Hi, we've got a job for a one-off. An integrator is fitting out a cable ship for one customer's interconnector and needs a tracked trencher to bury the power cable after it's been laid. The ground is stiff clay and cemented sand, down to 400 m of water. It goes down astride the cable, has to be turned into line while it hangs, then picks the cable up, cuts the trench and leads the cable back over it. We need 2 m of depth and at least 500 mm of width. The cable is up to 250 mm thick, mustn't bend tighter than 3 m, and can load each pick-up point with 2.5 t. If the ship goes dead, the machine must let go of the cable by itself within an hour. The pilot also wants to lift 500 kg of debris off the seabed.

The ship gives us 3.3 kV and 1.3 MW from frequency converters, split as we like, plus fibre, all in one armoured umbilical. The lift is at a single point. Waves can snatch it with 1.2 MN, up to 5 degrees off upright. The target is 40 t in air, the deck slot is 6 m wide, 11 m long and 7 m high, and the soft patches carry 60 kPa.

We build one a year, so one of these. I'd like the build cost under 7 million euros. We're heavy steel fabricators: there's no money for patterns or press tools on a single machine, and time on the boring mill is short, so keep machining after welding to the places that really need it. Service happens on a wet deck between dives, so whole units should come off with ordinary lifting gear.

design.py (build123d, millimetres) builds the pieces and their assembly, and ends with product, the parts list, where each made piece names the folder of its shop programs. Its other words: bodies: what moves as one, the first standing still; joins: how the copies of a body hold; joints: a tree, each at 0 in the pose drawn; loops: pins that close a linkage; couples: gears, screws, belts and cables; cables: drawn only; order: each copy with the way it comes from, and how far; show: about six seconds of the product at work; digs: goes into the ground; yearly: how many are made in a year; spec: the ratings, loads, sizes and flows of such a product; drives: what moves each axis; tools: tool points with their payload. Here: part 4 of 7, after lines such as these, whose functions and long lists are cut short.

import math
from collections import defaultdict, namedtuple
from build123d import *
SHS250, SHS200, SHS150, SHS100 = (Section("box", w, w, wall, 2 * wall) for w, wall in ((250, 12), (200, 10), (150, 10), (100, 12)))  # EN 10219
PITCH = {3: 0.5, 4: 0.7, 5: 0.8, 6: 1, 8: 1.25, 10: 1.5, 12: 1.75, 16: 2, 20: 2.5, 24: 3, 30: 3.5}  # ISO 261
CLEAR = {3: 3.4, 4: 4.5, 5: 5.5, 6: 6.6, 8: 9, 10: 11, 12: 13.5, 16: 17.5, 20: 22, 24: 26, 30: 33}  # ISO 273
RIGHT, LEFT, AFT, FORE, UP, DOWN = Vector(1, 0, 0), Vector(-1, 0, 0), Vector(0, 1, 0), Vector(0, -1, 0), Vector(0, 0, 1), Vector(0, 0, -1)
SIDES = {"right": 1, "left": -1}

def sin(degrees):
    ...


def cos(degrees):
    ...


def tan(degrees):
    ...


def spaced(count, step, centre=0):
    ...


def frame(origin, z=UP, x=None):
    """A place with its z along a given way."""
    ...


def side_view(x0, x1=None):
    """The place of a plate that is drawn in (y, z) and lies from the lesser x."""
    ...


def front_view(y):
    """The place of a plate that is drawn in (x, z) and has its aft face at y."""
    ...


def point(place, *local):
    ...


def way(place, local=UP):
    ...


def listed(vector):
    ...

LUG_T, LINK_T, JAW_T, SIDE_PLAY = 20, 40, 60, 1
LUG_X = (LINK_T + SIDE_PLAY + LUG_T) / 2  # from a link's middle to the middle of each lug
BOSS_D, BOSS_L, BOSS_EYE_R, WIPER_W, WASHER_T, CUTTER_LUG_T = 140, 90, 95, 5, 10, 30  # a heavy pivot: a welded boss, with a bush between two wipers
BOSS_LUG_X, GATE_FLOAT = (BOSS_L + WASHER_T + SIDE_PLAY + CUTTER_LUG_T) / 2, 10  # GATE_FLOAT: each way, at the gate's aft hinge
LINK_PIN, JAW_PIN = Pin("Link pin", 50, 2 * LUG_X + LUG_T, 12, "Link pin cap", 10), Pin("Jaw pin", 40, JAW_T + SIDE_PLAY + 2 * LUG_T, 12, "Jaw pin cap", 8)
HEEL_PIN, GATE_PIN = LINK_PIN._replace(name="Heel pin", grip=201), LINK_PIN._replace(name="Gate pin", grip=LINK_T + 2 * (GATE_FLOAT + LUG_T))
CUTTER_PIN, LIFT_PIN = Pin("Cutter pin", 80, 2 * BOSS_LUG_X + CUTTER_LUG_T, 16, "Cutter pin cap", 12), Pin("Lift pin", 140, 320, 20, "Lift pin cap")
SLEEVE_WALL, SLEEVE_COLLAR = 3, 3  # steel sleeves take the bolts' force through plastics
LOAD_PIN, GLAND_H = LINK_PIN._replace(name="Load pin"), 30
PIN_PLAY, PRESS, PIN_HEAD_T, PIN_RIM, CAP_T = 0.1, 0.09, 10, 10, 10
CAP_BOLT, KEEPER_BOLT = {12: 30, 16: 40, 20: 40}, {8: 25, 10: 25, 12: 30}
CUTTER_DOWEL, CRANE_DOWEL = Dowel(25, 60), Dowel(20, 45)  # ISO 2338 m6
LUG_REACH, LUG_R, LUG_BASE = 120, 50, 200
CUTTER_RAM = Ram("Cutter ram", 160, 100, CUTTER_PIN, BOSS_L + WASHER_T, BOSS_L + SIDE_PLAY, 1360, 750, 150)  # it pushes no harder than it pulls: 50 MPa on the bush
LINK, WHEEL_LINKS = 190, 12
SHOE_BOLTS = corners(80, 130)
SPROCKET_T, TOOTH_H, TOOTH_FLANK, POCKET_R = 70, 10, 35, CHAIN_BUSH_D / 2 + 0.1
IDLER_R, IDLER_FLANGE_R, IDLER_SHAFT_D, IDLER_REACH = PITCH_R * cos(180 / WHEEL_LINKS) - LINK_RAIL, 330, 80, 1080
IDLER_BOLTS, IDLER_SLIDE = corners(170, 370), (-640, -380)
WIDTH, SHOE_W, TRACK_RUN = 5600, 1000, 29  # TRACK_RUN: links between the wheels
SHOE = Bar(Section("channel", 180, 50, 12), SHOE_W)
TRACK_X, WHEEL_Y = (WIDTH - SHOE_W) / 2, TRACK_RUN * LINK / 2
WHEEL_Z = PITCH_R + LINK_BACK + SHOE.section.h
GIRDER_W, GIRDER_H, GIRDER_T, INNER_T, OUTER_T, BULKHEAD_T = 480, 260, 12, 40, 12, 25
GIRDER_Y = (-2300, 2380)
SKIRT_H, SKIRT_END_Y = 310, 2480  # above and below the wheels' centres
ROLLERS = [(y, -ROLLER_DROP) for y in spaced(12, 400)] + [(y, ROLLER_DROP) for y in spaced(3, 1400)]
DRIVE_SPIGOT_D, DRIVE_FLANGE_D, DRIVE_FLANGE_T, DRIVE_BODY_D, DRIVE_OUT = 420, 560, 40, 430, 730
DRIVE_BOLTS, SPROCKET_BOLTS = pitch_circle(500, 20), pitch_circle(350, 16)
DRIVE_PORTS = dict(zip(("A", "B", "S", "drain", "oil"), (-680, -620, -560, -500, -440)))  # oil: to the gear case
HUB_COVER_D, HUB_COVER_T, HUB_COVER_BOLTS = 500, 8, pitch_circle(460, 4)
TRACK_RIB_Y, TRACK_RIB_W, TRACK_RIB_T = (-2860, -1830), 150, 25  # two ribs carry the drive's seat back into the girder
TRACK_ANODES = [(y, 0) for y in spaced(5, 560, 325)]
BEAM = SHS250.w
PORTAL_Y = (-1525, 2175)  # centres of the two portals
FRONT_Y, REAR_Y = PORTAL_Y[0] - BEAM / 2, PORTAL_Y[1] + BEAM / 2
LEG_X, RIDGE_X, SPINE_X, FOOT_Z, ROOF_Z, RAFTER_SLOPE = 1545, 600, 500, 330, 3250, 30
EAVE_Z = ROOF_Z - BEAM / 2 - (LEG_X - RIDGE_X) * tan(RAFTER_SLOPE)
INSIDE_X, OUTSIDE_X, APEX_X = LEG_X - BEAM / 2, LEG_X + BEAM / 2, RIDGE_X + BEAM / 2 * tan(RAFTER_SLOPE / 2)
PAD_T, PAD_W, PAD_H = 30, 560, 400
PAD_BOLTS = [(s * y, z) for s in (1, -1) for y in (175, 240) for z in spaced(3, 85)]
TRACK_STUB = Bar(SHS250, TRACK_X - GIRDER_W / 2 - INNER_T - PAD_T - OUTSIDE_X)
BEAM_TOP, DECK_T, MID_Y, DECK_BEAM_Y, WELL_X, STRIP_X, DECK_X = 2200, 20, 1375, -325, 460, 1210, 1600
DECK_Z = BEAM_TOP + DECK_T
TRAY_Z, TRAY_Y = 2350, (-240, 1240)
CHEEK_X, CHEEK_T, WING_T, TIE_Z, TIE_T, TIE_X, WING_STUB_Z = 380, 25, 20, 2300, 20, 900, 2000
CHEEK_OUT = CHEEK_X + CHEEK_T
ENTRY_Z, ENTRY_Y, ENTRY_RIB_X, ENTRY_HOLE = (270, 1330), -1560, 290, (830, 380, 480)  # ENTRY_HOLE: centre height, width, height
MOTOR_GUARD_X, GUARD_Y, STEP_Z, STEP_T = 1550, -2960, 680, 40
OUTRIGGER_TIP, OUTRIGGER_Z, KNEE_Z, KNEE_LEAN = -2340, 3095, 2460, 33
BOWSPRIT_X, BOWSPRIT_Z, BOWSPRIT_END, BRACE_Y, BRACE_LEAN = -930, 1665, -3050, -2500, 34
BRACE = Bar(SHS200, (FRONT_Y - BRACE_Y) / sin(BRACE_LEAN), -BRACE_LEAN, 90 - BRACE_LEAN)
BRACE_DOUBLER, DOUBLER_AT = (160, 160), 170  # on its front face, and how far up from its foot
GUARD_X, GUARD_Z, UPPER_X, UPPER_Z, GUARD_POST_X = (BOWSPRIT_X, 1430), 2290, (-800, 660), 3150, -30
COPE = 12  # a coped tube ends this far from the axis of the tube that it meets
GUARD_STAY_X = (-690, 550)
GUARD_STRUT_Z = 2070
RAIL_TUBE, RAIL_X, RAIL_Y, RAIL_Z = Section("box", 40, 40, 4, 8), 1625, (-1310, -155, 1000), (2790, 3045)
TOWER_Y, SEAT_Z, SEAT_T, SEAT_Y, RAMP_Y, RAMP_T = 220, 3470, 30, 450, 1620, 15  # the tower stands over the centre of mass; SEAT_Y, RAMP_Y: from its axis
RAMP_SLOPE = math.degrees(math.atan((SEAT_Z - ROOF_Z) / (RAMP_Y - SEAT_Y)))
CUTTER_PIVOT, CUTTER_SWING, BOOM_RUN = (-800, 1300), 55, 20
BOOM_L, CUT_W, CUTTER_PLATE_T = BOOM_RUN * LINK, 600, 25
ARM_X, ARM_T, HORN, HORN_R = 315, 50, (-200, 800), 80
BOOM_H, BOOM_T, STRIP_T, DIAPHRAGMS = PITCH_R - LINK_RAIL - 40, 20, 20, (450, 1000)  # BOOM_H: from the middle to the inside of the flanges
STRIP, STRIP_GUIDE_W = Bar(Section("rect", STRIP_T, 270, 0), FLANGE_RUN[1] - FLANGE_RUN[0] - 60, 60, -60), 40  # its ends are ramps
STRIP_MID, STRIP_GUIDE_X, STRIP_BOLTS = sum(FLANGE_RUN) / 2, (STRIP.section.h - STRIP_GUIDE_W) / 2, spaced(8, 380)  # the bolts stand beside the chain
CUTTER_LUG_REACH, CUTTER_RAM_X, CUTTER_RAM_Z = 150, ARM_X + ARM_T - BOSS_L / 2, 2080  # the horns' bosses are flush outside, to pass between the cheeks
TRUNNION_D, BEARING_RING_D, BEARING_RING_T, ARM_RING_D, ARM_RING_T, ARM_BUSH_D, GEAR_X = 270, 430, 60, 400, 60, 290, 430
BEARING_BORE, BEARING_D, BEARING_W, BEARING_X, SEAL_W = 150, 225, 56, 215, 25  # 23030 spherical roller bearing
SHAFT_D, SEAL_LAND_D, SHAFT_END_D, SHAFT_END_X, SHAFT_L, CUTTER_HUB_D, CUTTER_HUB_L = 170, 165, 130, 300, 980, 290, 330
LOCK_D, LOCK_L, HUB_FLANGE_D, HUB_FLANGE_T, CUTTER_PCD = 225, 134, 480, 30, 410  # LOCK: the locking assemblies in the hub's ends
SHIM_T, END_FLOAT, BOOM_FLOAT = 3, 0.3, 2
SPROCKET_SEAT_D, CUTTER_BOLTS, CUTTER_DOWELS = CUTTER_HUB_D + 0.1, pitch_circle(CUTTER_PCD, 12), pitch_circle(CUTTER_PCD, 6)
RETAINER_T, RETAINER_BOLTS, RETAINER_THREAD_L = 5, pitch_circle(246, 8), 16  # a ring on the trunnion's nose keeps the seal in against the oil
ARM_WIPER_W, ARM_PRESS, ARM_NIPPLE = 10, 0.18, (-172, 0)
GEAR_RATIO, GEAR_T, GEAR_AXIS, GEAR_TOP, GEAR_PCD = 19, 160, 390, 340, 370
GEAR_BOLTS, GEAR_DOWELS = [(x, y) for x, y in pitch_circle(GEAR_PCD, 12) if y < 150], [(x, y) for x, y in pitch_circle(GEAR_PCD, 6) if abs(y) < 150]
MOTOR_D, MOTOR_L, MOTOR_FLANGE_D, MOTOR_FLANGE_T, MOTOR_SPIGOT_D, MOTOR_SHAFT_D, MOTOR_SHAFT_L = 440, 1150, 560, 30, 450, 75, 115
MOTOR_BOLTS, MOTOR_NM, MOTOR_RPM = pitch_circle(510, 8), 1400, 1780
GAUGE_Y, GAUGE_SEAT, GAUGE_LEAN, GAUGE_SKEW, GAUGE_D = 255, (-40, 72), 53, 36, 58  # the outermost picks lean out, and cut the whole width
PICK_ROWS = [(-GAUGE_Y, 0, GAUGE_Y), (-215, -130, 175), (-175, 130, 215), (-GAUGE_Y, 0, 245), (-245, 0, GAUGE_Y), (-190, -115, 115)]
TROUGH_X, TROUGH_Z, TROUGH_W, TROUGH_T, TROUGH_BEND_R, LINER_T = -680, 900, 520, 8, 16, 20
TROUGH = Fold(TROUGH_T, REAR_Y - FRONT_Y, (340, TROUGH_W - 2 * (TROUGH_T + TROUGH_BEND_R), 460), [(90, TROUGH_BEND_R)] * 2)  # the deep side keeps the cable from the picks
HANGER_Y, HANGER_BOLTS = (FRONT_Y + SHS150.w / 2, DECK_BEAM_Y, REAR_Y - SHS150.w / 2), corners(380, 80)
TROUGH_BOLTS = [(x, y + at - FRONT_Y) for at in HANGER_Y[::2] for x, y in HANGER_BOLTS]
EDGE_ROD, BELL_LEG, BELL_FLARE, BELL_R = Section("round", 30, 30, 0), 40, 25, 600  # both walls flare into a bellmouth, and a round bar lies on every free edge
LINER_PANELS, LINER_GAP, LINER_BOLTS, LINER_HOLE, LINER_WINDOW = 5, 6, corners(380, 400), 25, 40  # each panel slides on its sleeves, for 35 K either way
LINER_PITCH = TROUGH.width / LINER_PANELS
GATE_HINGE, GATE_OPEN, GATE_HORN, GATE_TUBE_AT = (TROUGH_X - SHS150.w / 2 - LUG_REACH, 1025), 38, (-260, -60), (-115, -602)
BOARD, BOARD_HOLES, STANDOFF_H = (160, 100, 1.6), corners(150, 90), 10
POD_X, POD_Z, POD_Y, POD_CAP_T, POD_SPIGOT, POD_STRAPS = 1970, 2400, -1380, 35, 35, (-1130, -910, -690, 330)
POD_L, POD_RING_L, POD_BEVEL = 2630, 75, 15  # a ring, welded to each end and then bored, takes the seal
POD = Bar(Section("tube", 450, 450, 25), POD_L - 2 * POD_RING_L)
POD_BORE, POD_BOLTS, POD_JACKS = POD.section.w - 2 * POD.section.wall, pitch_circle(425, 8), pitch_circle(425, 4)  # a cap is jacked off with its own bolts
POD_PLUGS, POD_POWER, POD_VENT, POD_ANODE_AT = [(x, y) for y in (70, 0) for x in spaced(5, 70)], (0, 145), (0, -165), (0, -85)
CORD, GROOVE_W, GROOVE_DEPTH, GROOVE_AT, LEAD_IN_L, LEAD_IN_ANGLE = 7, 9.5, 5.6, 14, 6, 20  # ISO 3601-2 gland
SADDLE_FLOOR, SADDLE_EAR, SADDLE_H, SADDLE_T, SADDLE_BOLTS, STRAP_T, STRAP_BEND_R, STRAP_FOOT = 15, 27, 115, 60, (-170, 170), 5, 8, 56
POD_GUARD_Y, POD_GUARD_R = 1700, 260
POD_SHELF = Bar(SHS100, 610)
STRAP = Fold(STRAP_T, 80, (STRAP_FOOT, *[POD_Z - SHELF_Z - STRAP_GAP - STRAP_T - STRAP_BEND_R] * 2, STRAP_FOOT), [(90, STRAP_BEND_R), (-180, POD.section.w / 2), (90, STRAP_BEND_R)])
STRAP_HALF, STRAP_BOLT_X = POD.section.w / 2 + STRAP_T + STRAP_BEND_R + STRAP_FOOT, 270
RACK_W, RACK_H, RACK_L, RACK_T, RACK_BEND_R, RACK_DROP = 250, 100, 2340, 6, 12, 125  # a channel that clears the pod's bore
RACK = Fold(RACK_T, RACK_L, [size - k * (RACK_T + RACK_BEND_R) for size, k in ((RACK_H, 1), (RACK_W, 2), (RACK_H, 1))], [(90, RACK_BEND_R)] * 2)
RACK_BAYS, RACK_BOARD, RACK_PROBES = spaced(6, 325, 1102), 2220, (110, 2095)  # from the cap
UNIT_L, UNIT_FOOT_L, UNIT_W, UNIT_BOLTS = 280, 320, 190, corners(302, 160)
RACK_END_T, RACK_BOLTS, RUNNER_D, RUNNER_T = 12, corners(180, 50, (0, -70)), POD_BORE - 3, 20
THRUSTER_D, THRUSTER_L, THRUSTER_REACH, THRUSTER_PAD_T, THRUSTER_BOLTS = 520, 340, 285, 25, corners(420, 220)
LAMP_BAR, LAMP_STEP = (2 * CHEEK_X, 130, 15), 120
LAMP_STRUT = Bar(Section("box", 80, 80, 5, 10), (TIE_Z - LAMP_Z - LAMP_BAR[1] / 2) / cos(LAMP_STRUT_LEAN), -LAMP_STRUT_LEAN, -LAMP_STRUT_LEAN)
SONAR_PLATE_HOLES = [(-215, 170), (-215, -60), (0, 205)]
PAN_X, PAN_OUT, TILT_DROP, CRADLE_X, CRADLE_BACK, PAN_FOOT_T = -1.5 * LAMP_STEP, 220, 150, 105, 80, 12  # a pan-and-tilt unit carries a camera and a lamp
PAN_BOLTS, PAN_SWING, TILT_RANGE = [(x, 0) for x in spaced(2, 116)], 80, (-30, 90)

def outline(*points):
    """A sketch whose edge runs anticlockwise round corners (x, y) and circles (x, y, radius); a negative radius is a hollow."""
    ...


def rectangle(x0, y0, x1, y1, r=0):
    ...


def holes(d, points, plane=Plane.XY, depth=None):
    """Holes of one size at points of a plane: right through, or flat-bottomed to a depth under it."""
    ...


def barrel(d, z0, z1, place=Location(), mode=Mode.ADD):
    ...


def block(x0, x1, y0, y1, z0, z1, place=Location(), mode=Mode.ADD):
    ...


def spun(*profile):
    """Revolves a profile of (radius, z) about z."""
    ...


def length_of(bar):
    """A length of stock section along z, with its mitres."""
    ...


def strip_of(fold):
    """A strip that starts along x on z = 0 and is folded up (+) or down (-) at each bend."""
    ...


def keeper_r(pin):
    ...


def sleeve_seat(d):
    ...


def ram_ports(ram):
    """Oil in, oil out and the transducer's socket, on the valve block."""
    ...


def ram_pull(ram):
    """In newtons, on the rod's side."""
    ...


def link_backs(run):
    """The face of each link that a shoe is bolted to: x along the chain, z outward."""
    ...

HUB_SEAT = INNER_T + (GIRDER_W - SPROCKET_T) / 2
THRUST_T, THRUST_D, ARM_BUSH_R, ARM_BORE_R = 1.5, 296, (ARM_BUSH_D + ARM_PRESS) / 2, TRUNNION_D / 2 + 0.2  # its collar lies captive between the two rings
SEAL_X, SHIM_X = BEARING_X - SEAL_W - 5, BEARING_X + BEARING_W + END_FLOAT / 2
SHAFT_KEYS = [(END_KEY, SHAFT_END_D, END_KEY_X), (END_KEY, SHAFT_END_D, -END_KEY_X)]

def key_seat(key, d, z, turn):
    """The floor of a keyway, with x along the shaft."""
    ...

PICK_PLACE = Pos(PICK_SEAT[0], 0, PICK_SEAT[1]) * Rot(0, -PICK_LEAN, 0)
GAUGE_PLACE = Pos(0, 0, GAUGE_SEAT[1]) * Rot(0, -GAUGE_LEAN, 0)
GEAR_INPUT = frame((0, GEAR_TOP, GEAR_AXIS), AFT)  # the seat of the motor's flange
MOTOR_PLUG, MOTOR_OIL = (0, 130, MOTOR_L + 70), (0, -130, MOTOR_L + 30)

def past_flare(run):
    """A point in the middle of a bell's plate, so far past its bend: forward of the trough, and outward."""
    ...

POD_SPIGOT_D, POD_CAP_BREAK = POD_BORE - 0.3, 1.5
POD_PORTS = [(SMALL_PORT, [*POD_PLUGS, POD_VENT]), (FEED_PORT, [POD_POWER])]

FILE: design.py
def make_pod_ring():
    R, r = POD.section.w / 2, POD_BORE / 2
    with BuildPart() as part:
        spun((r, -POD_RING_L), (R - POD_BEVEL, -POD_RING_L), (R, POD_BEVEL - POD_RING_L), (R, 0), (r + LEAD_IN_L * tan(LEAD_IN_ANGLE), 0), (r, -LEAD_IN_L))
        holes(10, POD_BOLTS, depth=26)
    return part.part

def pod_cap(wired):
    """Its seat is z = 0, and its spigot points along z."""
    R, r = POD.section.w / 2, POD_SPIGOT_D / 2
    with BuildPart() as part:
        spun((0, -POD_CAP_T), (R - POD_CAP_BREAK, -POD_CAP_T), (R, POD_CAP_BREAK - POD_CAP_T), (R, 0), (r, 0), (r, GROOVE_AT), (r - GROOVE_DEPTH, GROOVE_AT), (r - GROOVE_DEPTH, GROOVE_AT + GROOVE_W), (r, GROOVE_AT + GROOVE_W),
             (r, POD_SPIGOT - POD_CAP_BREAK), (r - POD_CAP_BREAK, POD_SPIGOT), (0, POD_SPIGOT))
        holes(CLEAR[10], POD_BOLTS)
        holes(10, POD_JACKS)
        if wired:
            outside = Plane((0, 0, -POD_CAP_T), LEFT, DOWN)
            for port, points in POD_PORTS:
                holes(port.d - port.pitch, points, outside)
                holes(port.d, points, outside, port.thread_l)
            holes(12, [POD_ANODE_AT], outside, 20)
            holes(8, RACK_BOLTS, Plane.XY.offset(POD_SPIGOT), 25)
    return part.part


def make_pod_nose_cap():
    return pod_cap(False)


def make_pod_plug_cap():
    return pod_cap(True)


def make_pod_o_ring():
    with BuildPart() as part:
        Torus(POD_SPIGOT_D / 2 - GROOVE_DEPTH + CORD / 2, CORD / 2)
    return part.part


RACK_FLOOR = frame((RACK.legs[0] + RACK_BEND_R, 0, RACK_W / 2), LEFT, AFT)  # on the inside of the channel: x runs along it


def rack_holes(bolts, along):
    return [(along + x, y) for x, y in bolts]


def make_pod_rack():
    with BuildPart() as part:
        strip_of(RACK)
        holes(6, [p for bay in RACK_BAYS for p in rack_holes(UNIT_BOLTS, bay)], Plane(RACK_FLOOR))
        holes(3, rack_holes(BOARD_HOLES, RACK_BOARD), Plane(RACK_FLOOR))
        holes(12, [(x, 0) for x in RACK_PROBES], Plane(RACK_FLOOR))
    return part.part


def rack_end(hole):
    with BuildPart() as part:
        extrude(rectangle(-RACK_W / 2 - 6, -RACK_DROP - 6, RACK_W / 2 + 6, RACK_H - RACK_DROP + 6, 15), RACK_END_T)
        holes(hole, RACK_BOLTS)
    return part.part


def make_rack_head():
    return rack_end(CLEAR[8])


def make_rack_foot():
    return rack_end(8)


def make_rack_runner():
    """It guides the rack through the seal's bore, and holds its free end all round."""
    with BuildPart() as part:
        barrel(RUNNER_D, 0, RUNNER_T)
        holes(sleeve_seat(8), RACK_BOLTS)
        holes(140, [(0, 80)])
    return part.part


UNIT_H = {"Transformer": 220, "Power supply": 110, "Insulation monitor": 90, "Multiplexer": 80, "Controller": 100, "Gyro": 170, "Release timer": 120, "Fuse unit": 90}


def make_rack_unit(height):
    with BuildPart() as part:
        extrude(rectangle(-UNIT_FOOT_L / 2, -UNIT_W / 2, UNIT_FOOT_L / 2, UNIT_W / 2, 6), 6)
        extrude(rectangle(-UNIT_L / 2, -UNIT_W / 2, UNIT_L / 2, UNIT_W / 2, 6), height)
        holes(CLEAR[6], UNIT_BOLTS)
    return part.part


def make_pod_shelf():
    with BuildPart() as part:
        length_of(POD_SHELF)
        holes(12, [(0, POD_X - OUTSIDE_X + x) for x in (-STRAP_BOLT_X, *SADDLE_BOLTS, STRAP_BOLT_X)], Plane.YZ.offset(SHS100.w / 2), SHS100.wall + 1)
    return part.part


def make_pod_guard():
    with BuildPart() as part:
        extrude(outline((OUTSIDE_X, BEAM_TOP), (OUTSIDE_X, BEAM_TOP - BEAM + 30), (POD_X - 30, POD_Z - 30, POD_GUARD_R)), WING_T)
        holes(2 * POD_GUARD_R - 130, [(POD_X - 30, POD_Z - 30)])
    return part.part


def make_pod_saddle():
    half = [(200, 0), (200, SADDLE_EAR), (150, SADDLE_EAR + 10, -10), (140, SADDLE_H)]
    with BuildPart() as part:
        extrude(outline(*half, *[(-p[0], *p[1:]) for p in half[::-1]]), SADDLE_T)
        holes(POD.section.w, [(0, SADDLE_FLOOR + POD.section.w / 2)])
        top = Plane((0, SADDLE_H, SADDLE_T / 2), RIGHT, AFT)
        holes(sleeve_seat(12), [(x, 0) for x in SADDLE_BOLTS], top)
    return part.part


def make_pod_strap():
    with BuildPart() as part:
        strip_of(STRAP)
        holes(CLEAR[12], [(STRAP_HALF + s * STRAP_BOLT_X, STRAP.width / 2) for s in (1, -1)])
    return part.part


# ================================================================ thrusters, lamps and cameras
def make_thruster_pad():
    with BuildPart() as part:
        extrude(rectangle(-245, -145, 245, 145, 30), THRUSTER_PAD_T)
        holes(16, THRUSTER_BOLTS)
    return part.part


THRUSTER_NAME = "ducted thruster 420 with hydraulic motor, 7 kN"
THRUSTER_PORTS = [(x, y, -480) for x, y in ((0, -35), (0, 35), (45, 0))]


def make_thruster_duct():
    """It thrusts along z, and its foot lies toward -y."""
    R, half = THRUSTER_D / 2, THRUSTER_L / 2
    with BuildPart() as part:
        revolve(Plane.XZ * outline((R - 22, 24 - half, 22), (R - 20, half - 8, 7), (R - 41, 0, 4)), Axis.Z)
        spun((0, THRUSTER_PORTS[0][2]), (70, THRUSTER_PORTS[0][2]), (80, -440), (80, -200), (55, -60), (25.05, -60), (25.05, -180), (0, -180))
        for turn in (45, 135):
            block(25 - R, -50, -6, 6, -150, -90, Rot(0, 0, turn))
            block(50, R - 25, -6, 6, -150, -90, Rot(0, 0, turn))
        block(-135, 135, -THRUSTER_REACH, 18 - THRUSTER_REACH, -235, 235)
        block(-30, 30, -THRUSTER_REACH, 25 - R, -140, 100)
        holes(CLEAR[16], [(y, x) for x, y in THRUSTER_BOLTS], Plane((0, 18 - THRUSTER_REACH, 0), RIGHT, AFT), 18)
    return part.part


def make_propeller():
    with BuildPart() as part:
        spun((0, -179.5), (25, -179.5), (25, -59.5), (55, -59.5), (55, 50), (30, 100), (0, 110))
        for turn in range(0, 360, 90):
            extrude(Rot(0, 0, turn) * Rot(28, 0, 0) * outline((40, -35), (150, -50, 35), (150, 50, 35), (40, 35)), 8)
    return part.part


def make_lamp_bar():
    length, w, t = LAMP_BAR
    with BuildPart() as part:
        extrude(rectangle(-length / 2, -w / 2, length / 2, w / 2), t)
        holes(12, [(x, 0) for x in spaced(6, LAMP_STEP)])
        holes(10, [(PAN_X + x, y) for x, y in PAN_BOLTS])
    return part.part


def make_lamp_strut():
    with BuildPart() as part:
        length_of(LAMP_STRUT)
    return part.part


def make_sonar_plate():
    with BuildPart() as part:
        extrude(rectangle(-310, -200, BEAM / 2, 265, 20), LAMP_BAR[2])
        holes(12, SONAR_PLATE_HOLES)
    return part.part


Sensor = namedtuple("Sensor", "name d length")
LAMP, CAMERA, SPLITTER = Sensor("Lamp", 90, 110), Sensor("Camera", 75, 170), Sensor("Splitter", 100, 80)
SONARS = [Sensor("Multibeam sonar", 170, 130), Sensor("Profiling sonar", 110, 240), Sensor("Depth sensor", 60, 150)]
BEACON, LEAK_PROBE, POD_ANODE = Sensor("Beacon", 70, 200), Sensor("Leak probe", 30, 68), Sensor("Pod anode", 90, 40)
LAMP_ROW = [LAMP, CAMERA, LAMP, SPLITTER, CAMERA, LAMP]


def make_sensor(sensor):
    r, h = sensor.d / 2, sensor.length
    with BuildPart() as part:
        spun((0, -13), (6, -13), (6, 0), (r - 6, 0), (r - 6, h - 30), (r, h - 24), (r, h), (r - 8, h), (r - 10, h - 4), (0, h - 4))
    return part.part


PAN_TILT_NAME = "subsea pan-and-tilt unit with two geared servo motors, their driver and slip rings, 24 V 15 W, 14 N m"
PAN_AXIS, PAN_STEM_D, TILT_AXIS, TILT_W = frame((0, 0, PAN_OUT), AFT), 50, Rot(0, 90, 0), 90
CRADLE_SEATS = {CAMERA: (CRADLE_X, 0), LAMP: (-CRADLE_X, 0)}


def make_pan_base():
    """It stands on z = 0, and y is up."""
    with BuildPart() as part:
        extrude(rectangle(-72, -35, 72, 35, 10), PAN_FOOT_T)
        holes(CLEAR[10], PAN_BOLTS)
        barrel(PAN_STEM_D, 0, PAN_OUT)
        barrel(TILT_W, -35, 55, PAN_AXIS)
        barrel(30.1, -35, 0, PAN_AXIS, Mode.SUBTRACT)
        barrel(50.4, -0.2, 20.2, PAN_AXIS, Mode.SUBTRACT)
    return part.part


def make_pan_head():
    """Its origin is where the two axes cross."""
    upright = frame((0, TILT_DROP, 0), AFT)
    with BuildPart() as part:
        barrel(80, -TILT_W / 2, TILT_W / 2, TILT_AXIS)
        for d, low, high in ((70, -TILT_DROP, -35.5), (30, -36, 0), (50, 0, 20)):
            barrel(d, low, high, upright)
        barrel(25.1, -TILT_W / 2, TILT_W / 2, TILT_AXIS, Mode.SUBTRACT)
    return part.part


def make_tilt_cradle():
    inner = TILT_W / 2 + 0.2
    with BuildPart() as part:
        barrel(25, -inner, inner, TILT_AXIS)
        for s in (1, -1):
            block(s * inner, s * (inner + 8), -30, 30, -CRADLE_BACK, 25)
            block(s * inner, s * (CRADLE_X + 35), -30, 30, -CRADLE_BACK - LAMP_BAR[2], -CRADLE_BACK)
        holes(12, CRADLE_SEATS.values())
    return part.part


# ================================================================ where the copies lie, what joins them, and in which order
places, bodies = defaultdict(list), {"chassis": []}
joins, joints, loops, couples, drives, cables, order = [], [], [], [], [], [], []


def put(piece, place, body="chassis"):
    places[piece].append(place)
    bodies.setdefault(body, []).append(name := f"{piece}-{len(places[piece])}")
    return name


def step(steps, names, source=UP, travel=500, **more):
    steps.append({"put": [names] if isinstance(names, str) else list(names), "from": listed(source), "travel": travel, **more})
    return names


def steer(steps, names, *path):
    """A step of several moves, listed from the place outward."""
    steps.append({"put": list(names), "path": [listed(move) for move in path]})
    return names


def group(steps, name, inner, source, travel, **more):
    steps.append({"group": name, "steps": inner})
    step(steps, "@" + name, source, travel, **more)


def weld(steps, piece, place, to, source=UP, travel=500, body="chassis"):
    """Puts a piece in and arc-welds it to others."""
    name = step(steps, put(piece, place, body), source, travel)
    joins.extend([name, other, "weld"] for other in to)
    return name


def bolt(steps, d, length, face, points, body="chassis", travel=None):
    """Bolts whose heads bear at points of a face; the face's z points out. All go in with threadlocker: A4-80, or 10.9 on the shoes, cutter plates and sprockets."""
    return step(steps, [put(f"Bolt M{d}x{length}", face * Pos(*p), body) for p in points], way(face), travel or length + 5)


def sleeved(steps, sleeve, d, length, face, points, body="chassis", travel=100):
    """Bolts through a plastic piece, each in a collared sleeve."""
    step(steps, [put(sleeve, face * Pos(*p), body) for p in points], way(face), travel)
    return bolt(steps, d, length, face * Pos(0, 0, SLEEVE_COLLAR), points, body, travel)


def hinge(name, on, moves, at, axis, span=None, **more):
    joints.append({"name": name, "type": "hinge", "on": on, "moves": moves, "at": listed(at), "axis": listed(axis), **({"range": span} if span else {}), **more})


def tapped(d, points, plane, depth, pitch=None):
    """The threads of a bought unit's holes."""
    return [{"male": False, "d": d, "pitch": pitch or PITCH[d], "from": listed(plane.from_local_coords((*p, 0))), "to": listed(plane.from_local_coords((*p, -depth)))} for p in points]


def stud(d, length, pitch=None):
    """The thread of a bought part that screws in along -z."""
    return [{"male": True, "d": d, "pitch": pitch or PITCH[d], "from": [0, 0, 0], "to": [0, 0, -length]}]


def screw_in(steps, piece, face, points, body="chassis"):
    return step(steps, [put(piece, face * Pos(*p), body) for p in points], way(face), 60)


def made(folder, material, finish, **more):
    return {"folder": folder, "material": material, "finish": finish, **more}


def bought(name, kg, finish, material="steel", **more):
    return {"bought": name, "grams": round(kg * 1000), "finish": finish, "material": material, **more}


def copies(piece, shape):
    return [place * shape for place in places[piece]]


tools, flows, ports = [], [], {}  # ports by name: (body, point, way out), where hoses and leads end


def lay_pin(steps, pin, centre, axis, keeper, body="chassis", travel=None, aside=None):
    """A pin, put in from the side that the axis points to, with its cap and bolt on the other; in a corner these come from aside. keeper: the way to the bolt through its head."""
    head = frame(centre + axis * pin.grip / 2, axis, keeper)
    step(steps, put(pin.name, head, body), axis, travel or pin.grip + 10)
    if pin.keeper:
        bolt(steps, pin.keeper, KEEPER_BOLT[pin.keeper], head * Pos(0, 0, PIN_HEAD_T), [(keeper_r(pin), 0)], body, travel)
    if pin not in (LOAD_PIN, LIFT_PIN):
        step(steps, put("Grease nipple", head * Pos(0, 0, PIN_HEAD_T), body), axis, travel or 20)
    back = frame(centre - axis * pin.grip / 2, -axis)
    for piece, place in ((pin.cap, back), (f"Bolt M{pin.thread}x{CAP_BOLT[pin.thread]}", back * Pos(0, 0, CAP_T))):
        steer(steps, [put(piece, place, body)], -axis * 50, *[aside] * bool(aside))


def lay_bushes(steps, piece, place, points, host, body):
    names = step(steps, [put(piece, place * Pos(*p), body) for p in points], way(place), 100)
    joins.extend([name, host, "press"] for name in names)


def lay_dowels(steps, dowel, place, points, host, body="chassis"):
    lay_bushes(steps, f"Dowel {dowel.d}x{dowel.length}", place, points, host, body)


def weld_boss(steps, centre, axis, plate, body):
    middle = frame(centre, axis)
    return weld(steps, "Horn boss", middle * Pos(0, 0, -BOSS_L / 2), [plate], axis, 150, body), middle


def line_bosses(steps, bosses, body):
    """Once they are bored and painted, each takes a bush and two wipers."""
    for boss, middle in bosses:
        lay_bushes(steps, "Horn bush", middle * Pos(0, 0, WIPER_W - BOSS_L / 2), [(0, 0)], boss, body)
        for turn in (0, 180):
            lay_bushes(steps, "Pin wiper", middle * Rot(turn, 0, 0) * Pos(0, 0, BOSS_L / 2 - WIPER_W), [(0, 0)], boss, body)


def weld_lugs(steps, piece, foot, standing, axis, to, body="chassis", apart=LUG_X, thickness=LUG_T):
    """Two lugs that stand on a face, one on each side of foot along the pin's axis; they are welded clamped to a spacer, and their inner faces are masked."""
    return [weld(steps, piece, frame(foot + axis * (s * apart - thickness / 2), axis, standing.cross(axis)), to, standing, 200, body) for s in (1, -1)]


def lay_ram(steps, ram, name, base, tip, axis, on, moves, *path):
    """A ram between two pins; its valve block lies on the side axis x (tip - base)."""
    along, length = (tip - base).normalized(), (tip - base).length
    case, rod = f"{name} barrel", f"{name} rod"
    place = frame(base, axis, along)
    pair = steer(steps, [put(f"{ram.name} barrel", place, case), put(f"{ram.name} rod", frame(tip, axis, along), rod)], *path)
    hinge(f"{name} swivel", on, case, base, axis)
    joints.append({"name": f"{name} stroke", "type": "slide", "on": case, "moves": rod, "at": listed(base), "axis": listed(along),
                   "range": [round(ram.closed - length, 1), round(ram.closed + ram.stroke - length, 1)]})
    loops.append({"between": [rod, moves], "at": listed(tip), "axis": listed(axis)})
    for mark, port in zip("ABS", ram_ports(ram)):
        ports[f"{name} {mark}"] = (case, point(place, *port), way(place, AFT))
    return pair, rod


def drive(joint, by, rated, peak, speed, brake=True):
    """For a ram, rated and peak are its force on its shortest and longest lever, and the brake is its load-holding valve."""
    drives.append({"joint": joint, "by": list(by), "rated": round(rated), "peak": round(peak), "speed": speed, "brake": brake})


ROLLER_NAME, IDLER_NAME = "sealed track roller 150 with tapped axle", "idler 620 with fork, recoil spring and grease tensioner"
TRACK_DRIVE_NAME = "hydraulic piston motor with planetary final drive 200:1, 45 kN m, oil-compensated, with spring brake, face seals and speed pickup"


def lay_anodes(steps, face, points):
    step(steps, [put("Anode", face * Pos(*p)) for p in points], way(face), 100)
    bolt(steps, 12, 30, face * Pos(0, 0, 8), points)


def lay_idler(steps, name, place, on):
    """An idler group, slid into a girder's open end and bolted to its bulkhead."""
    fork, wheel = put("Idler fork", place, on), put("Idler wheel", place, name)
    step(steps, [fork, wheel], way(place, RIGHT), IDLER_REACH + 200)
    bolt(steps, 20, 55, place * Plane.YZ.offset(30 - IDLER_REACH).location, IDLER_BOLTS, on)
    hinge(name, on, name, place.position, RIGHT)
    return wheel


def lay_track(side):
    s, steps = SIDES[side], []
    out, mid = RIGHT * s, Pos(s * TRACK_X, 0, WHEEL_Z)
    inner_face, outer_face = -GIRDER_W / 2 - INNER_T, GIRDER_W / 2 + OUTER_T

    def face(across, looks):
        """A face beside the girder, and how a point (y, z) reads on it."""
        return frame(point(mid, s * across, 0, 0), out * looks, AFT), lambda points: [(y, z * s * looks) for y, z in points]

    inner = step(steps, put("Track inner plate", mid * side_view(s * inner_face, -s * GIRDER_W / 2)))
    floor = weld(steps, "Track web", mid * Pos(0, 0, -GIRDER_H / 2 - GIRDER_T), [inner], out)
    walls = [weld(steps, "Bulkhead", mid * frame((0, y, 0), AFT, UP), [inner, floor], out) for y in (GIRDER_Y[0] + 20, WHEEL_Y - IDLER_REACH - BULKHEAD_T)]
    roof = weld(steps, "Track web", mid * Pos(0, 0, GIRDER_H / 2), [inner, *walls], out)
    weld(steps, "Track outer plate", mid * side_view(s * outer_face, s * GIRDER_W / 2), [floor, roof], out)
    for z in spaced(2, 2 * SKIRT_H - TRACK_RIB_T):
        weld(steps, "Track rib", mid * frame((s * inner_face, 0, z - s * TRACK_RIB_T / 2), UP * s, AFT), [inner], -out)

    (inboard, read_in), (outboard, read_out) = face(inner_face, -1), face(outer_face, 1)
    for k, (y, z) in enumerate(ROLLERS, 1):
        name, place = f"{side} roller {k}", mid * frame((0, y, z), RIGHT)
        step(steps, [put("Roller axle", place), put("Roller shell", place, name)], UP if z > 0 else DOWN, 300)
        hinge(name, "chassis", name, place.position, RIGHT)
    bolt(steps, 24, 75, inboard, read_in(ROLLERS))
    bolt(steps, 24, 55, outboard, read_out(ROLLERS))
    idler = lay_idler(steps, f"{side} idler", mid * side_view(0) * Pos(WHEEL_Y, 0), "chassis")

    wheel, seat = f"{side} sprocket", face(inner_face, 1)[0] * Pos(-WHEEL_Y, 0)
    motor, hub = step(steps, [put("Track motor", seat), put("Track hub", seat, wheel)], -out, 500)
    bolt(steps, 24, 75, inboard * Pos(-WHEEL_Y, 0, DRIVE_FLANGE_T), DRIVE_BOLTS)
    sprocket = put("Track sprocket", seat * Pos(0, 0, HUB_SEAT), wheel)
    steer(steps, [sprocket], out * 130, FORE * 900)
    bolt(steps, 20, 100, seat * Pos(0, 0, HUB_SEAT + SPROCKET_T), SPROCKET_BOLTS, wheel)
    step(steps, put("Hub cover", outboard * Pos(-WHEEL_Y, 0)), out, 100)
    bolt(steps, 12, 20, outboard * Pos(-WHEEL_Y, 0, HUB_COVER_T), HUB_COVER_BOLTS)
    lay_anodes(steps, inboard, TRACK_ANODES)

    place = mid * side_view(0) * Pos(-WHEEL_Y, 0)
    chain = put("Track chain", place)
    steps.append({"put": [chain], "in_place": "wound"})
    for back in link_backs(TRACK_RUN):
        back = place * back.location
        step(steps, put("Track shoe", back * Pos(0, SHOE_W / 2) * Rot(90, 0, 0)), way(back), 100)
        bolt(steps, 20, 40, back * Pos(0, 0, SHOE.section.wall), SHOE_BOLTS)

    hinge(f"{side} track", "chassis", wheel, seat.position, RIGHT)
    couples.append({"follows": f"{side} idler", "drive": f"{side} track", "between": [idler, sprocket], "belt": chain})
    drives.append({"joint": f"{side} track", "by": [motor, hub], "rated": 35000, "peak": 45000, "speed": 45, "brake": True})
    group(order, f"{side} track unit", steps, out, 1500)
    steer(order, [put("Bolt M24x60", inboard * Pos(leg + y, z, PAD_T)) for leg in PORTAL_Y for y, z in PAD_BOLTS], out * -280, UP * 700, out * 1100)
    ports.update({f"{side} track {mark}": ("chassis", point(seat, DRIVE_BODY_D / 2, 0, z), AFT) for mark, z in DRIVE_PORTS.items()})


TOWER = Pos(0, TOWER_Y, 0)


# The chassis is welded (MAG) first, then faced, bored in line and painted.
def weld_portal(steps, y, ridge):
    parts = {"ridge": step(steps, put(ridge, frame((-RIDGE_X, y, ROOF_Z - BEAM / 2), RIGHT, UP)))}
    for side, s in SIDES.items():
        out, up_rafter = RIGHT * s, Vector(-s * cos(RAFTER_SLOPE), 0, sin(RAFTER_SLOPE))
        rafter = weld(steps, "Rafter", frame((s * LEG_X, y, EAVE_Z), up_rafter, up_rafter.cross(AFT) * -s), [parts["ridge"]], out)
        leg = weld(steps, "Leg", frame((s * LEG_X, y, FOOT_Z), UP, -out), [rafter], DOWN)
        weld(steps, "Beam cap", frame((s * LEG_X, y, FOOT_Z), DOWN), [leg], DOWN, 200)
        stub = weld(steps, "Track stub", frame((s * OUTSIDE_X, y, WHEEL_Z), out, UP), [leg], out)
        weld(steps, "Leg pad", frame((s * (OUTSIDE_X + TRACK_STUB.length), y, WHEEL_Z), out), [stub], out)
        parts.update({f"{side} rafter": rafter, f"{side} leg": leg})
    return parts


def weld_chassis():
    """Gives the members that other things are welded to."""
    front, has = weld_portal(order, PORTAL_Y[0], "Ridge"), {}
    for side, s in SIDES.items():
        has[f"{side} spine"] = weld(order, "Long beam", frame((s * SPINE_X, FRONT_Y + BEAM, ROOF_Z - BEAM / 2), AFT, UP), [front["ridge"]], AFT)
        has[f"{side} beam"] = weld(order, "Long beam", frame((s * LEG_X, FRONT_Y + BEAM, BEAM_TOP - BEAM / 2), AFT, UP), [front[f"{side} leg"]], AFT)
    beams = [has["right beam"], has["left beam"]]
    has["mid"] = weld(order, "Cross beam", frame((-INSIDE_X, MID_Y, BEAM_TOP - BEAM / 2), RIGHT, UP), beams, DOWN)
    for side, s in SIDES.items():
        weld_lugs(order, "Cutter ram lug", Vector(s * CUTTER_RAM_X, MID_Y - BEAM / 2, CUTTER_RAM_Z), FORE, RIGHT, [has["mid"]], apart=BOSS_LUG_X, thickness=CUTTER_LUG_T)
        has[f"{side} deck beam"] = weld(order, "Deck beam", frame((s * WELL_X, DECK_BEAM_Y, BEAM_TOP - SHS150.w / 2), RIGHT * s, UP), [has[f"{side} beam"]], DOWN)
    has["deck"] = weld(order, "Deck", Pos(0, 0, BEAM_TOP), [*beams, has["mid"], has["right deck beam"], has["left deck beam"]], AFT, 3600)
    steps = []
    rear = weld_portal(steps, PORTAL_Y[1], "Crane ridge")
    has["rear beam"] = weld(steps, "Cross beam", frame((-INSIDE_X, PORTAL_Y[1], BEAM_TOP - BEAM / 2), RIGHT, UP), [rear["right leg"], rear["left leg"]], AFT)
    group(order, "rear portal", steps, AFT, 600)
    joins.extend([has[f"{side} {a}"], rear[b], "weld"] for side in SIDES for a, b in (("spine", "ridge"), ("beam", f"{side} leg")))

    upstands, webs = [], []
    for side, s in SIDES.items():
        out = RIGHT * s
        weld(order, "Deck post", frame((s * (WELL_X + SHS150.w / 2), DECK_BEAM_Y, DECK_Z), UP, AFT), [has["deck"], has[f"{side} spine"]], FORE)
        upstands.append(weld(order, "Tray upstand", side_view(s * (WELL_X + 10), s * (WELL_X + 10 + DECK_T)), [has["deck"]], out))
        cheek = has[f"{side} cheek"] = weld(order, "Cheek", side_view(s * CHEEK_X, s * CHEEK_OUT), [has["mid"]], DOWN, 1500)
        has[f"{side} stub"] = weld(order, "Wing stub", frame((s * CHEEK_OUT, PORTAL_Y[0], WING_STUB_Z), out, UP), [cheek, front[f"{side} leg"]], FORE)
        weld(order, "Cheek gusset", Pos(0, DECK_BEAM_Y, 0) * Rot(0, 0, 90 - 90 * s) * front_view(WING_T / 2), [cheek, has[f"{side} deck beam"]], DOWN, 1200)
        has[f"{side} ring"] = weld(order, "Bearing ring", frame((s * (GEAR_X - BEARING_RING_T), *CUTTER_PIVOT), out, AFT * s), [cheek], out)
        has[f"{side} motor guard"] = weld(order, "Motor guard", side_view(s * MOTOR_GUARD_X, s * (MOTOR_GUARD_X + WING_T)), [front[f"{side} leg"]], FORE)
        webs.append(weld(order, "Seat web", TOWER * side_view(s * SPINE_X - WING_T / 2), [has[f"{side} spine"]]))
    weld(order, "Tank tray", Pos(0, 0, TRAY_Z), upstands, AFT, 2800)
    cheeks, spines = [has["right cheek"], has["left cheek"]], [has["right spine"], has["left spine"]]
    entry = weld(order, "Entry plate", front_view(ENTRY_Y), cheeks, FORE)
    for s in (1, -1):
        weld(order, "Entry rib", side_view(s * ENTRY_RIB_X - WING_T / 2), [entry], FORE)
    wing = weld(order, "Wing plate", front_view(FRONT_Y), [cheeks[0], has["right stub"]], FORE)
    for z in (1150, 1750):
        weld(order, "Wing rib", frame((TIE_X - 20, FRONT_Y - WING_T, z), UP, LEFT), [wing], FORE)
    has["front wall"] = weld(order, "Loader wall", Pos(-CHEEK_X, 0, 0) * front_view(FRONT_Y), [cheeks[1], has["left stub"]], FORE)
    tie = has["tie"] = weld(order, "Tie plate", Pos(0, 0, TIE_Z), [*cheeks, wing, has["front wall"]], FORE)
    weld(order, "King post", frame((0, PORTAL_Y[0], TIE_Z + TIE_T)), [tie, front["ridge"]], FORE)

    bulkheads = [weld(order, "Seat bulkhead", TOWER * front_view(y + WING_T / 2), [*webs, *spines]) for y in (-290, 290)]
    seat = weld(order, "Tower seat", TOWER * Pos(0, 0, SEAT_Z), [*webs, *bulkheads])
    for web, spine, s in zip(webs, spines, SIDES.values()):
        for turn in (0, 180):  # butt-welded right through to the seat, so that the girder's top flange is unbroken
            weld(order, "Seat ramp", TOWER * Pos(s * SPINE_X, 0, 0) * Rot(0, 0, turn) * Pos(0, -RAMP_Y, ROOF_Z) * Rot(RAMP_SLOPE, 0, 0), [web, seat, spine])

    has["outrigger"] = weld(order, "Outrigger", frame((OUTRIGGER_TIP, PORTAL_Y[0], OUTRIGGER_Z), RIGHT, UP), [front["left rafter"]])
    weld(order, "Beam cap", frame((OUTRIGGER_TIP, PORTAL_Y[0], OUTRIGGER_Z), LEFT), [has["outrigger"]], LEFT)
    weld(order, "Outrigger knee", frame((-OUTSIDE_X, PORTAL_Y[0], KNEE_Z), (-sin(KNEE_LEAN), 0, cos(KNEE_LEAN)), (cos(KNEE_LEAN), 0, sin(KNEE_LEAN))), [has["outrigger"], front["left leg"]], FORE)
    has["bowsprit"] = weld(order, "Bowsprit", frame((BOWSPRIT_X, FRONT_Y - WING_T, BOWSPRIT_Z), FORE, UP), [has["front wall"]], FORE)
    foot = frame((BOWSPRIT_X, BRACE_Y, BOWSPRIT_Z + BEAM / 2), (0, sin(BRACE_LEAN), cos(BRACE_LEAN)), (0, -cos(BRACE_LEAN), sin(BRACE_LEAN)))
    brace = weld(order, "Bowsprit brace", foot, [has["bowsprit"], has["outrigger"]], FORE, 900)
    weld(order, "Brace doubler", foot * frame((BRACE.section.w / 2, 0, DOUBLER_AT), RIGHT, UP), [brace], way(foot, RIGHT), 100)

    foot = weld(order, "Guard step", Pos(0, 0, STEP_Z), [has["right motor guard"]], FORE)
    steps = []
    lower = step(steps, put("Lower guard", Pos(sum(GUARD_X) / 2, GUARD_Y, GUARD_Z)))
    strut = weld(steps, "Guard strut", frame((GUARD_X[1], GUARD_Y + COPE, GUARD_STRUT_Z), AFT, UP), [lower], AFT)
    group(order, "lower guard", steps, FORE, 1500)
    joins.extend([[lower, foot, "weld"], [lower, has["bowsprit"], "weld"], [strut, front["right leg"], "weld"]])
    steps = []
    upper = step(steps, put("Upper guard", Pos(sum(UPPER_X) / 2, GUARD_Y, UPPER_Z)))
    stays = [weld(steps, "Guard stay", frame((x, GUARD_Y + COPE, UPPER_Z), AFT), [upper], AFT) for x in GUARD_STAY_X]
    group(order, "upper guard", steps, UP, 1200)
    joins.extend([[upper, lower, "weld"], [stays[0], front["left rafter"], "weld"], [stays[1], front["ridge"], "weld"]])
    post = weld(order, "Guard post", frame((GUARD_POST_X, GUARD_Y, GUARD_Z - COPE), DOWN), [lower], DOWN)
    weld(order, "Guard bar", frame((MOTOR_GUARD_X - 200, GUARD_Y, STEP_Z + STEP_T / 2), LEFT), [post, foot], LEFT, 1700)

    for side, s in SIDES.items():
        posts = [weld(order, "Rail post", frame((s * RAIL_X, y, BEAM_TOP)), [has[f"{side} beam"]]) for y in RAIL_Y]
        for y, pair in zip(RAIL_Y, zip(posts, posts[1:])):
            for z in RAIL_Z:
                weld(order, "Rail", frame((s * RAIL_X, y + RAIL_TUBE.w / 2, z), AFT), pair, RIGHT * s)
        weld(order, "Cross rail", frame((s * (SPINE_X + BEAM / 2), RAIL_Y[0], RAIL_Z[1]), RIGHT * s), [posts[0], has[f"{side} spine"]])
    return {**has, **{f"front {k}": v for k, v in front.items()}, **{f"rear {k}": v for k, v in rear.items()}}


GATE_RAM_BASE = Vector(GATE_HINGE[0] + GATE_HORN[0], HANGER_Y[0], WING_STUB_Z - BEAM / 2 - LUG_REACH)


def weld_cutter_mounts():
    for piece, y, to, pin in (("Front hanger", HANGER_Y[0], ("left stub", "front wall"), LINK_PIN), ("Aft hanger", HANGER_Y[2], ("rear beam",), GATE_PIN)):
        hanger = chassis[piece.lower()] = weld(order, piece, Pos(TROUGH_X, y, TROUGH_Z + WING_T), [chassis[k] for k in to], DOWN, 1100)
        weld(order, "Hanger foot", Pos(TROUGH_X, y, TROUGH_Z), [hanger], DOWN)
        weld_lugs(order, "Ram lug", Vector(TROUGH_X - SHS150.w / 2, y, GATE_HINGE[1]), LEFT, AFT, [hanger], apart=(pin.grip - LUG_T) / 2)
    weld_lugs(order, "Ram lug", GATE_RAM_BASE + UP * LUG_REACH, DOWN, AFT, [chassis["left stub"]])


def lay_motor(steps, name, seat, rotor):
    """A 260 kW motor, bolted to the flange of what it drives."""
    pair = [put("Motor stator", seat), put("Motor rotor", seat, rotor)]
    ports[f"{name} plug"], ports[f"{name} oil"] = (("chassis", point(seat, *at), way(seat)) for at in (MOTOR_PLUG, MOTOR_OIL))
    if way(seat).Z > 0.5:
        steer(steps, pair, UP * 125, RIGHT * math.copysign(100, seat.position.X), UP * 1700)
    else:
        step(steps, pair, way(seat), 200)
    bolt(steps, 20, 60, seat * Pos(0, 0, MOTOR_FLANGE_T), MOTOR_BOLTS, travel=MOTOR_L + 100)
    return pair

def lay_cutter():
    steps, boom, pivot = [], "cutter boom", Pos(0, *CUTTER_PIVOT)
    heart = pivot * side_view(0)

    tips = {side: point(pivot, s * CUTTER_RAM_X, *HORN) for side, s in SIDES.items()}
    bases = {side: Vector(tip.X, MID_Y - BEAM / 2 - CUTTER_LUG_REACH, CUTTER_RAM_Z) for side, tip in tips.items()}
    for side, s in SIDES.items():
        ram, _ = lay_ram(order, CUTTER_RAM, f"{side} cutter ram", bases[side], tips[side], LEFT, "chassis", boom, FORE * 180, LEFT * s * 170, DOWN * 2300)
        lay_pin(order, CUTTER_PIN, bases[side], RIGHT * s, AFT)

    # The boom is welded, bored and painted on a bench.
    floor = step(steps, put("Boom flange", pivot * Pos(0, 0, -BOOM_H - BOOM_T), boom))
    walls = [weld(steps, "Boom diaphragm", pivot * front_view(s + BOOM_T), [floor], body=boom) for s in DIAPHRAGMS]
    sides = [weld(steps, "Boom side", pivot * side_view(s * GIRDER_W / 2, s * (GIRDER_W / 2 + BOOM_T)), [floor, walls[1]], body=boom) for s in SIDES.values()]
    low = weld(steps, "Boom guide", pivot * Pos(0, 0, -GIRDER_H / 2 - GIRDER_T), sides, body=boom)
    seat = weld(steps, "Bulkhead", pivot * frame((0, BOOM_L - IDLER_REACH - BULKHEAD_T, 0), AFT, UP), [low, *sides], body=boom)
    weld(steps, "Boom guide", pivot * Pos(0, 0, GIRDER_H / 2), [seat, *sides], body=boom)
    roof = weld(steps, "Boom flange", pivot * Pos(0, 0, BOOM_H), [*walls, *sides], body=boom)
    arms, rings, ring_x = {}, {}, GEAR_X - BEARING_RING_T - BOOM_FLOAT - THRUST_T - ARM_RING_T
    for s in SIDES.values():
        arms[s] = weld(steps, "Boom arm", pivot * side_view(s * ARM_X, s * (ARM_X + ARM_T)), [floor, roof, *walls], RIGHT * s, body=boom)
        rings[s] = weld(steps, "Arm ring", pivot * frame((s * ring_x, 0, 0), RIGHT * s), [arms[s]], RIGHT * s, body=boom)
    line_bosses(steps, [weld_boss(steps, tips[side], RIGHT * s, arms[s], boom) for side, s in SIDES.items()], boom)
    for s in SIDES.values():
        outward, inward = (pivot * frame((s * ring_x, 0, 0), RIGHT * s * looks) for looks in (1, -1))
        lay_bushes(steps, "Arm bush", outward * Pos(0, 0, ARM_WIPER_W), [(0, 0)], rings[s], boom)
        lay_bushes(steps, "Arm wiper", inward * Pos(0, 0, -ARM_WIPER_W), [(0, 0)], rings[s], boom)
        screw_in(steps, "Grease nipple", inward, [ARM_NIPPLE], boom)
    for turn in (0, 180):
        face = pivot * Rot(0, turn, 0) * Pos(0, STRIP_MID, BOOM_H + BOOM_T)
        step(steps, put("Wear strip", face * frame((0, -STRIP.length / 2, STRIP_T / 2), AFT, UP), boom), way(face), 100)
        for s in (1, -1):
            step(steps, put("Chain guide", face * Pos(s * STRIP_GUIDE_X, 0, STRIP_T), boom), way(face), 100)
            bolt(steps, 16, 60, face * Pos(s * STRIP_GUIDE_X, 0, 2 * STRIP_T), [(0, y) for y in STRIP_BOLTS], boom)
    nose = lay_idler(steps, "nose wheel", heart * Pos(BOOM_L, 0), boom)

    inner, shaft = [], "cutter shaft"
    hub = step(inner, put("Cutter hub", heart * Pos(0, 0, -CUTTER_HUB_L / 2), shaft))
    under = heart * Pos(0, 0, -SPROCKET_T / 2 - HUB_FLANGE_T)
    lay_dowels(inner, CUTTER_DOWEL, under, CUTTER_DOWELS, weld(inner, "Hub flange", under, [hub], LEFT, body=shaft), shaft)  # welded from the side away from the sprocket
    sprocket = step(inner, put("Cutter sprocket", heart * Pos(0, 0, -SPROCKET_T / 2), shaft), RIGHT, 300)
    bolt(inner, 20, 100, heart * Pos(0, 0, SPROCKET_T / 2), CUTTER_BOLTS, shaft)
    group(steps, "cutter sprocket", inner, FORE, 800)
    chain = put("Cutter chain", heart, boom)
    steps.append({"put": [chain], "in_place": "wound"})
    couples.append({"follows": "nose wheel", "drive": "cutter chain", "between": [nose, sprocket], "belt": chain})
    for k, back in enumerate(link_backs(BOOM_RUN)):
        inner, back = [], heart * back.location
        plate = step(inner, put("Cutter plate", back, boom))
        for y in PICK_ROWS[k % len(PICK_ROWS)]:
            piece, foot, seat = "Pick holder", back * Pos(0, y, CUTTER_PLATE_T), PICK_PLACE
            if abs(y) == GAUGE_Y:
                piece, foot, seat = "Gauge holder", foot * Pos(GAUGE_SEAT[0], 0) * Rot(0, 0, math.copysign(GAUGE_SKEW, -y)), GAUGE_PLACE
            holder = weld(inner, piece, foot, [plate], way(back), 100, boom)
            pick = step(inner, put("Pick", foot * seat, boom), way(foot * seat), 100)
            joins.append([pick, holder, "clamp"])  # by the spring clip on its shank, inside which it is free to turn
        steps.append({"group": f"cutter plate {k + 1}", "steps": inner})
        under_horns = way(back).get_angle(Vector(0, *HORN)) < 90 / WHEEL_LINKS
        steer(steps, [f"@cutter plate {k + 1}"], *([way(back) * 60, way(back, RIGHT) * 900] if under_horns else [way(back) * 600]))
        bolt(steps, 20, 55, back * Pos(0, 0, CUTTER_PLATE_T), SHOE_BOLTS, boom, 200)
    group(order, "cutter boom", steps, DOWN, 2200)

    steps = []
    spindle = step(steps, put("Drive shaft", heart, shaft))
    for key, d, z in SHAFT_KEYS:
        for turn in (0, 180):
            place = heart * key_seat(key, d, z, turn)
            step(steps, put("End key", place, shaft), way(place), 50)
    group(order, "drive shaft", steps, RIGHT, 1000)
    for out in (RIGHT, LEFT):  # tightened through the cheeks' bores, with the sprocket midway
        lock = step(order, put("Locking assembly", pivot * frame(out * (CUTTER_HUB_L / 2 - LOCK_L), out), shaft), out, 600)
        joins.extend([lock, other, "clamp"] for other in (spindle, hub))
    hinge("cutter swing", "chassis", boom, pivot.position, LEFT, [0, CUTTER_SWING])
    hinge("cutter chain", "chassis", shaft, pivot.position, LEFT)

    for side, s in SIDES.items():
        out, steps = RIGHT * s, []
        axis = pivot * frame((0, 0, 0), out, AFT * s)
        sleeve = step(steps, put("Trunnion", axis))
        step(steps, put("Bearing shim", axis * Pos(0, 0, SHIM_X)), -out, 150)  # it sets the shaft's end float
        outer, inner = step(steps, [put("Bearing outer ring", axis * Pos(0, 0, BEARING_X)), put("Bearing inner ring", axis * Pos(0, 0, BEARING_X), shaft)], -out, 150)
        seal, nose_face = step(steps, put("Face seal", axis * Pos(0, 0, SEAL_X)), -out, 100), axis * frame((0, 0, SEAL_X), DOWN)
        step(steps, put("Seal retainer", nose_face), -out, 100)
        bolt(steps, 6, 16, nose_face * Pos(0, 0, RETAINER_T), RETAINER_BOLTS)
        group(order, f"{side} trunnion", steps, out, 400)
        joins.extend([[seal, sleeve, "press"], [inner, spindle, "press"]])
        joins.append([outer, sleeve, "press"])

        lay_pin(order, CUTTER_PIN, tips[side], out, bases[side] - tips[side], f"{side} cutter ram rod", 450)

        flange, rotor = axis * Pos(0, 0, GEAR_X), f"{side} cutter rotor"
        lay_dowels(order, CUTTER_DOWEL, flange * Pos(0, 0, -CUTTER_DOWEL.length / 2), GEAR_DOWELS, chassis[f"{side} ring"])
        housing, output, pinion = step(order, [put("Gear housing", flange), put("Gear output", flange, shaft), put("Gear input", flange * GEAR_INPUT, rotor)], out, 250)
        bolt(order, 20, 200, flange * Pos(0, 0, GEAR_T), GEAR_BOLTS, travel=650)
        motor = lay_motor(order, f"{side} cutter motor", flange * GEAR_INPUT, rotor)
        hinge(rotor, "chassis", rotor, (flange * GEAR_INPUT).position, UP)
        couples.append({"follows": rotor, "drive": "cutter chain", "ratio": s * GEAR_RATIO, "between": [pinion, output], "unit": True})
        ports[f"{side} gear pickup"] = ("chassis", point(flange, 0, 0, GEAR_AXIS + 150), out)
        ports[f"{side} gearbox oil"] = ("chassis", point(flange, 0, -70, GEAR_AXIS + 150), out)
    # Two rams and two motors work side by side; the left ones are named, with the torque of both
    drive("cutter swing", ram, 2 * ram_pull(CUTTER_RAM) * 0.55, 2 * ram_pull(CUTTER_RAM) * 0.82, 2)
    drive("cutter chain", motor, 2 * MOTOR_NM * GEAR_RATIO * 0.95, 3 * MOTOR_NM * GEAR_RATIO, round(6 * MOTOR_RPM / GEAR_RATIO), False)


def lay_trough():
    steps, top, r = [], TROUGH_Z - TROUGH_T - TROUGH_BEND_R, EDGE_ROD.w / 2
    trough = step(steps, put("Cable trough", frame((TROUGH_X - TROUGH_W / 2, REAR_Y, top - TROUGH.legs[0]), RIGHT, UP)))
    for wall, s, high in zip(("Short", "Deep"), (-1, 1), TROUGH.legs[::2]):  # the seams are ground flush inside
        x, low, (ahead, aside) = TROUGH_X + s * (TROUGH_W - TROUGH_T) / 2, top - high, past_flare(BELL_LEG + r)
        bell = weld(steps, f"{wall} bell", frame((x - s * TROUGH_T / 2, FRONT_Y, top if s > 0 else low), RIGHT * s, FORE), [trough], FORE)
        weld(steps, "Trough rim", frame((x, FRONT_Y, low - r), RIGHT * s, FORE), [trough, bell], DOWN)
        weld(steps, f"{wall} nose", Pos(x + s * aside, FRONT_Y - ahead, low), [bell], FORE)
        weld(steps, f"{wall} nose", Pos(x, REAR_Y + r, low), [trough], AFT)
    under = frame((TROUGH_X, FRONT_Y, TROUGH_Z - TROUGH_T), DOWN, LEFT)
    for k in range(LINER_PANELS):
        panel = under * Pos(0, (k + 0.5) * LINER_PITCH) * Rot(0, 0, 180 * (k == LINER_PANELS - 1))
        step(steps, put("Trough liner", panel), DOWN, 700)
        sleeved(steps, "Liner sleeve", 16, 50, panel * Pos(0, 0, LINER_T), LINER_BOLTS, travel=600)
        screw_in(steps, "Nut M16", panel * frame((0, 0, -TROUGH_T), DOWN), LINER_BOLTS)
    group(order, "trough", steps, DOWN, 900)
    bolt(order, 16, 30, under, TROUGH_BOLTS, travel=600)
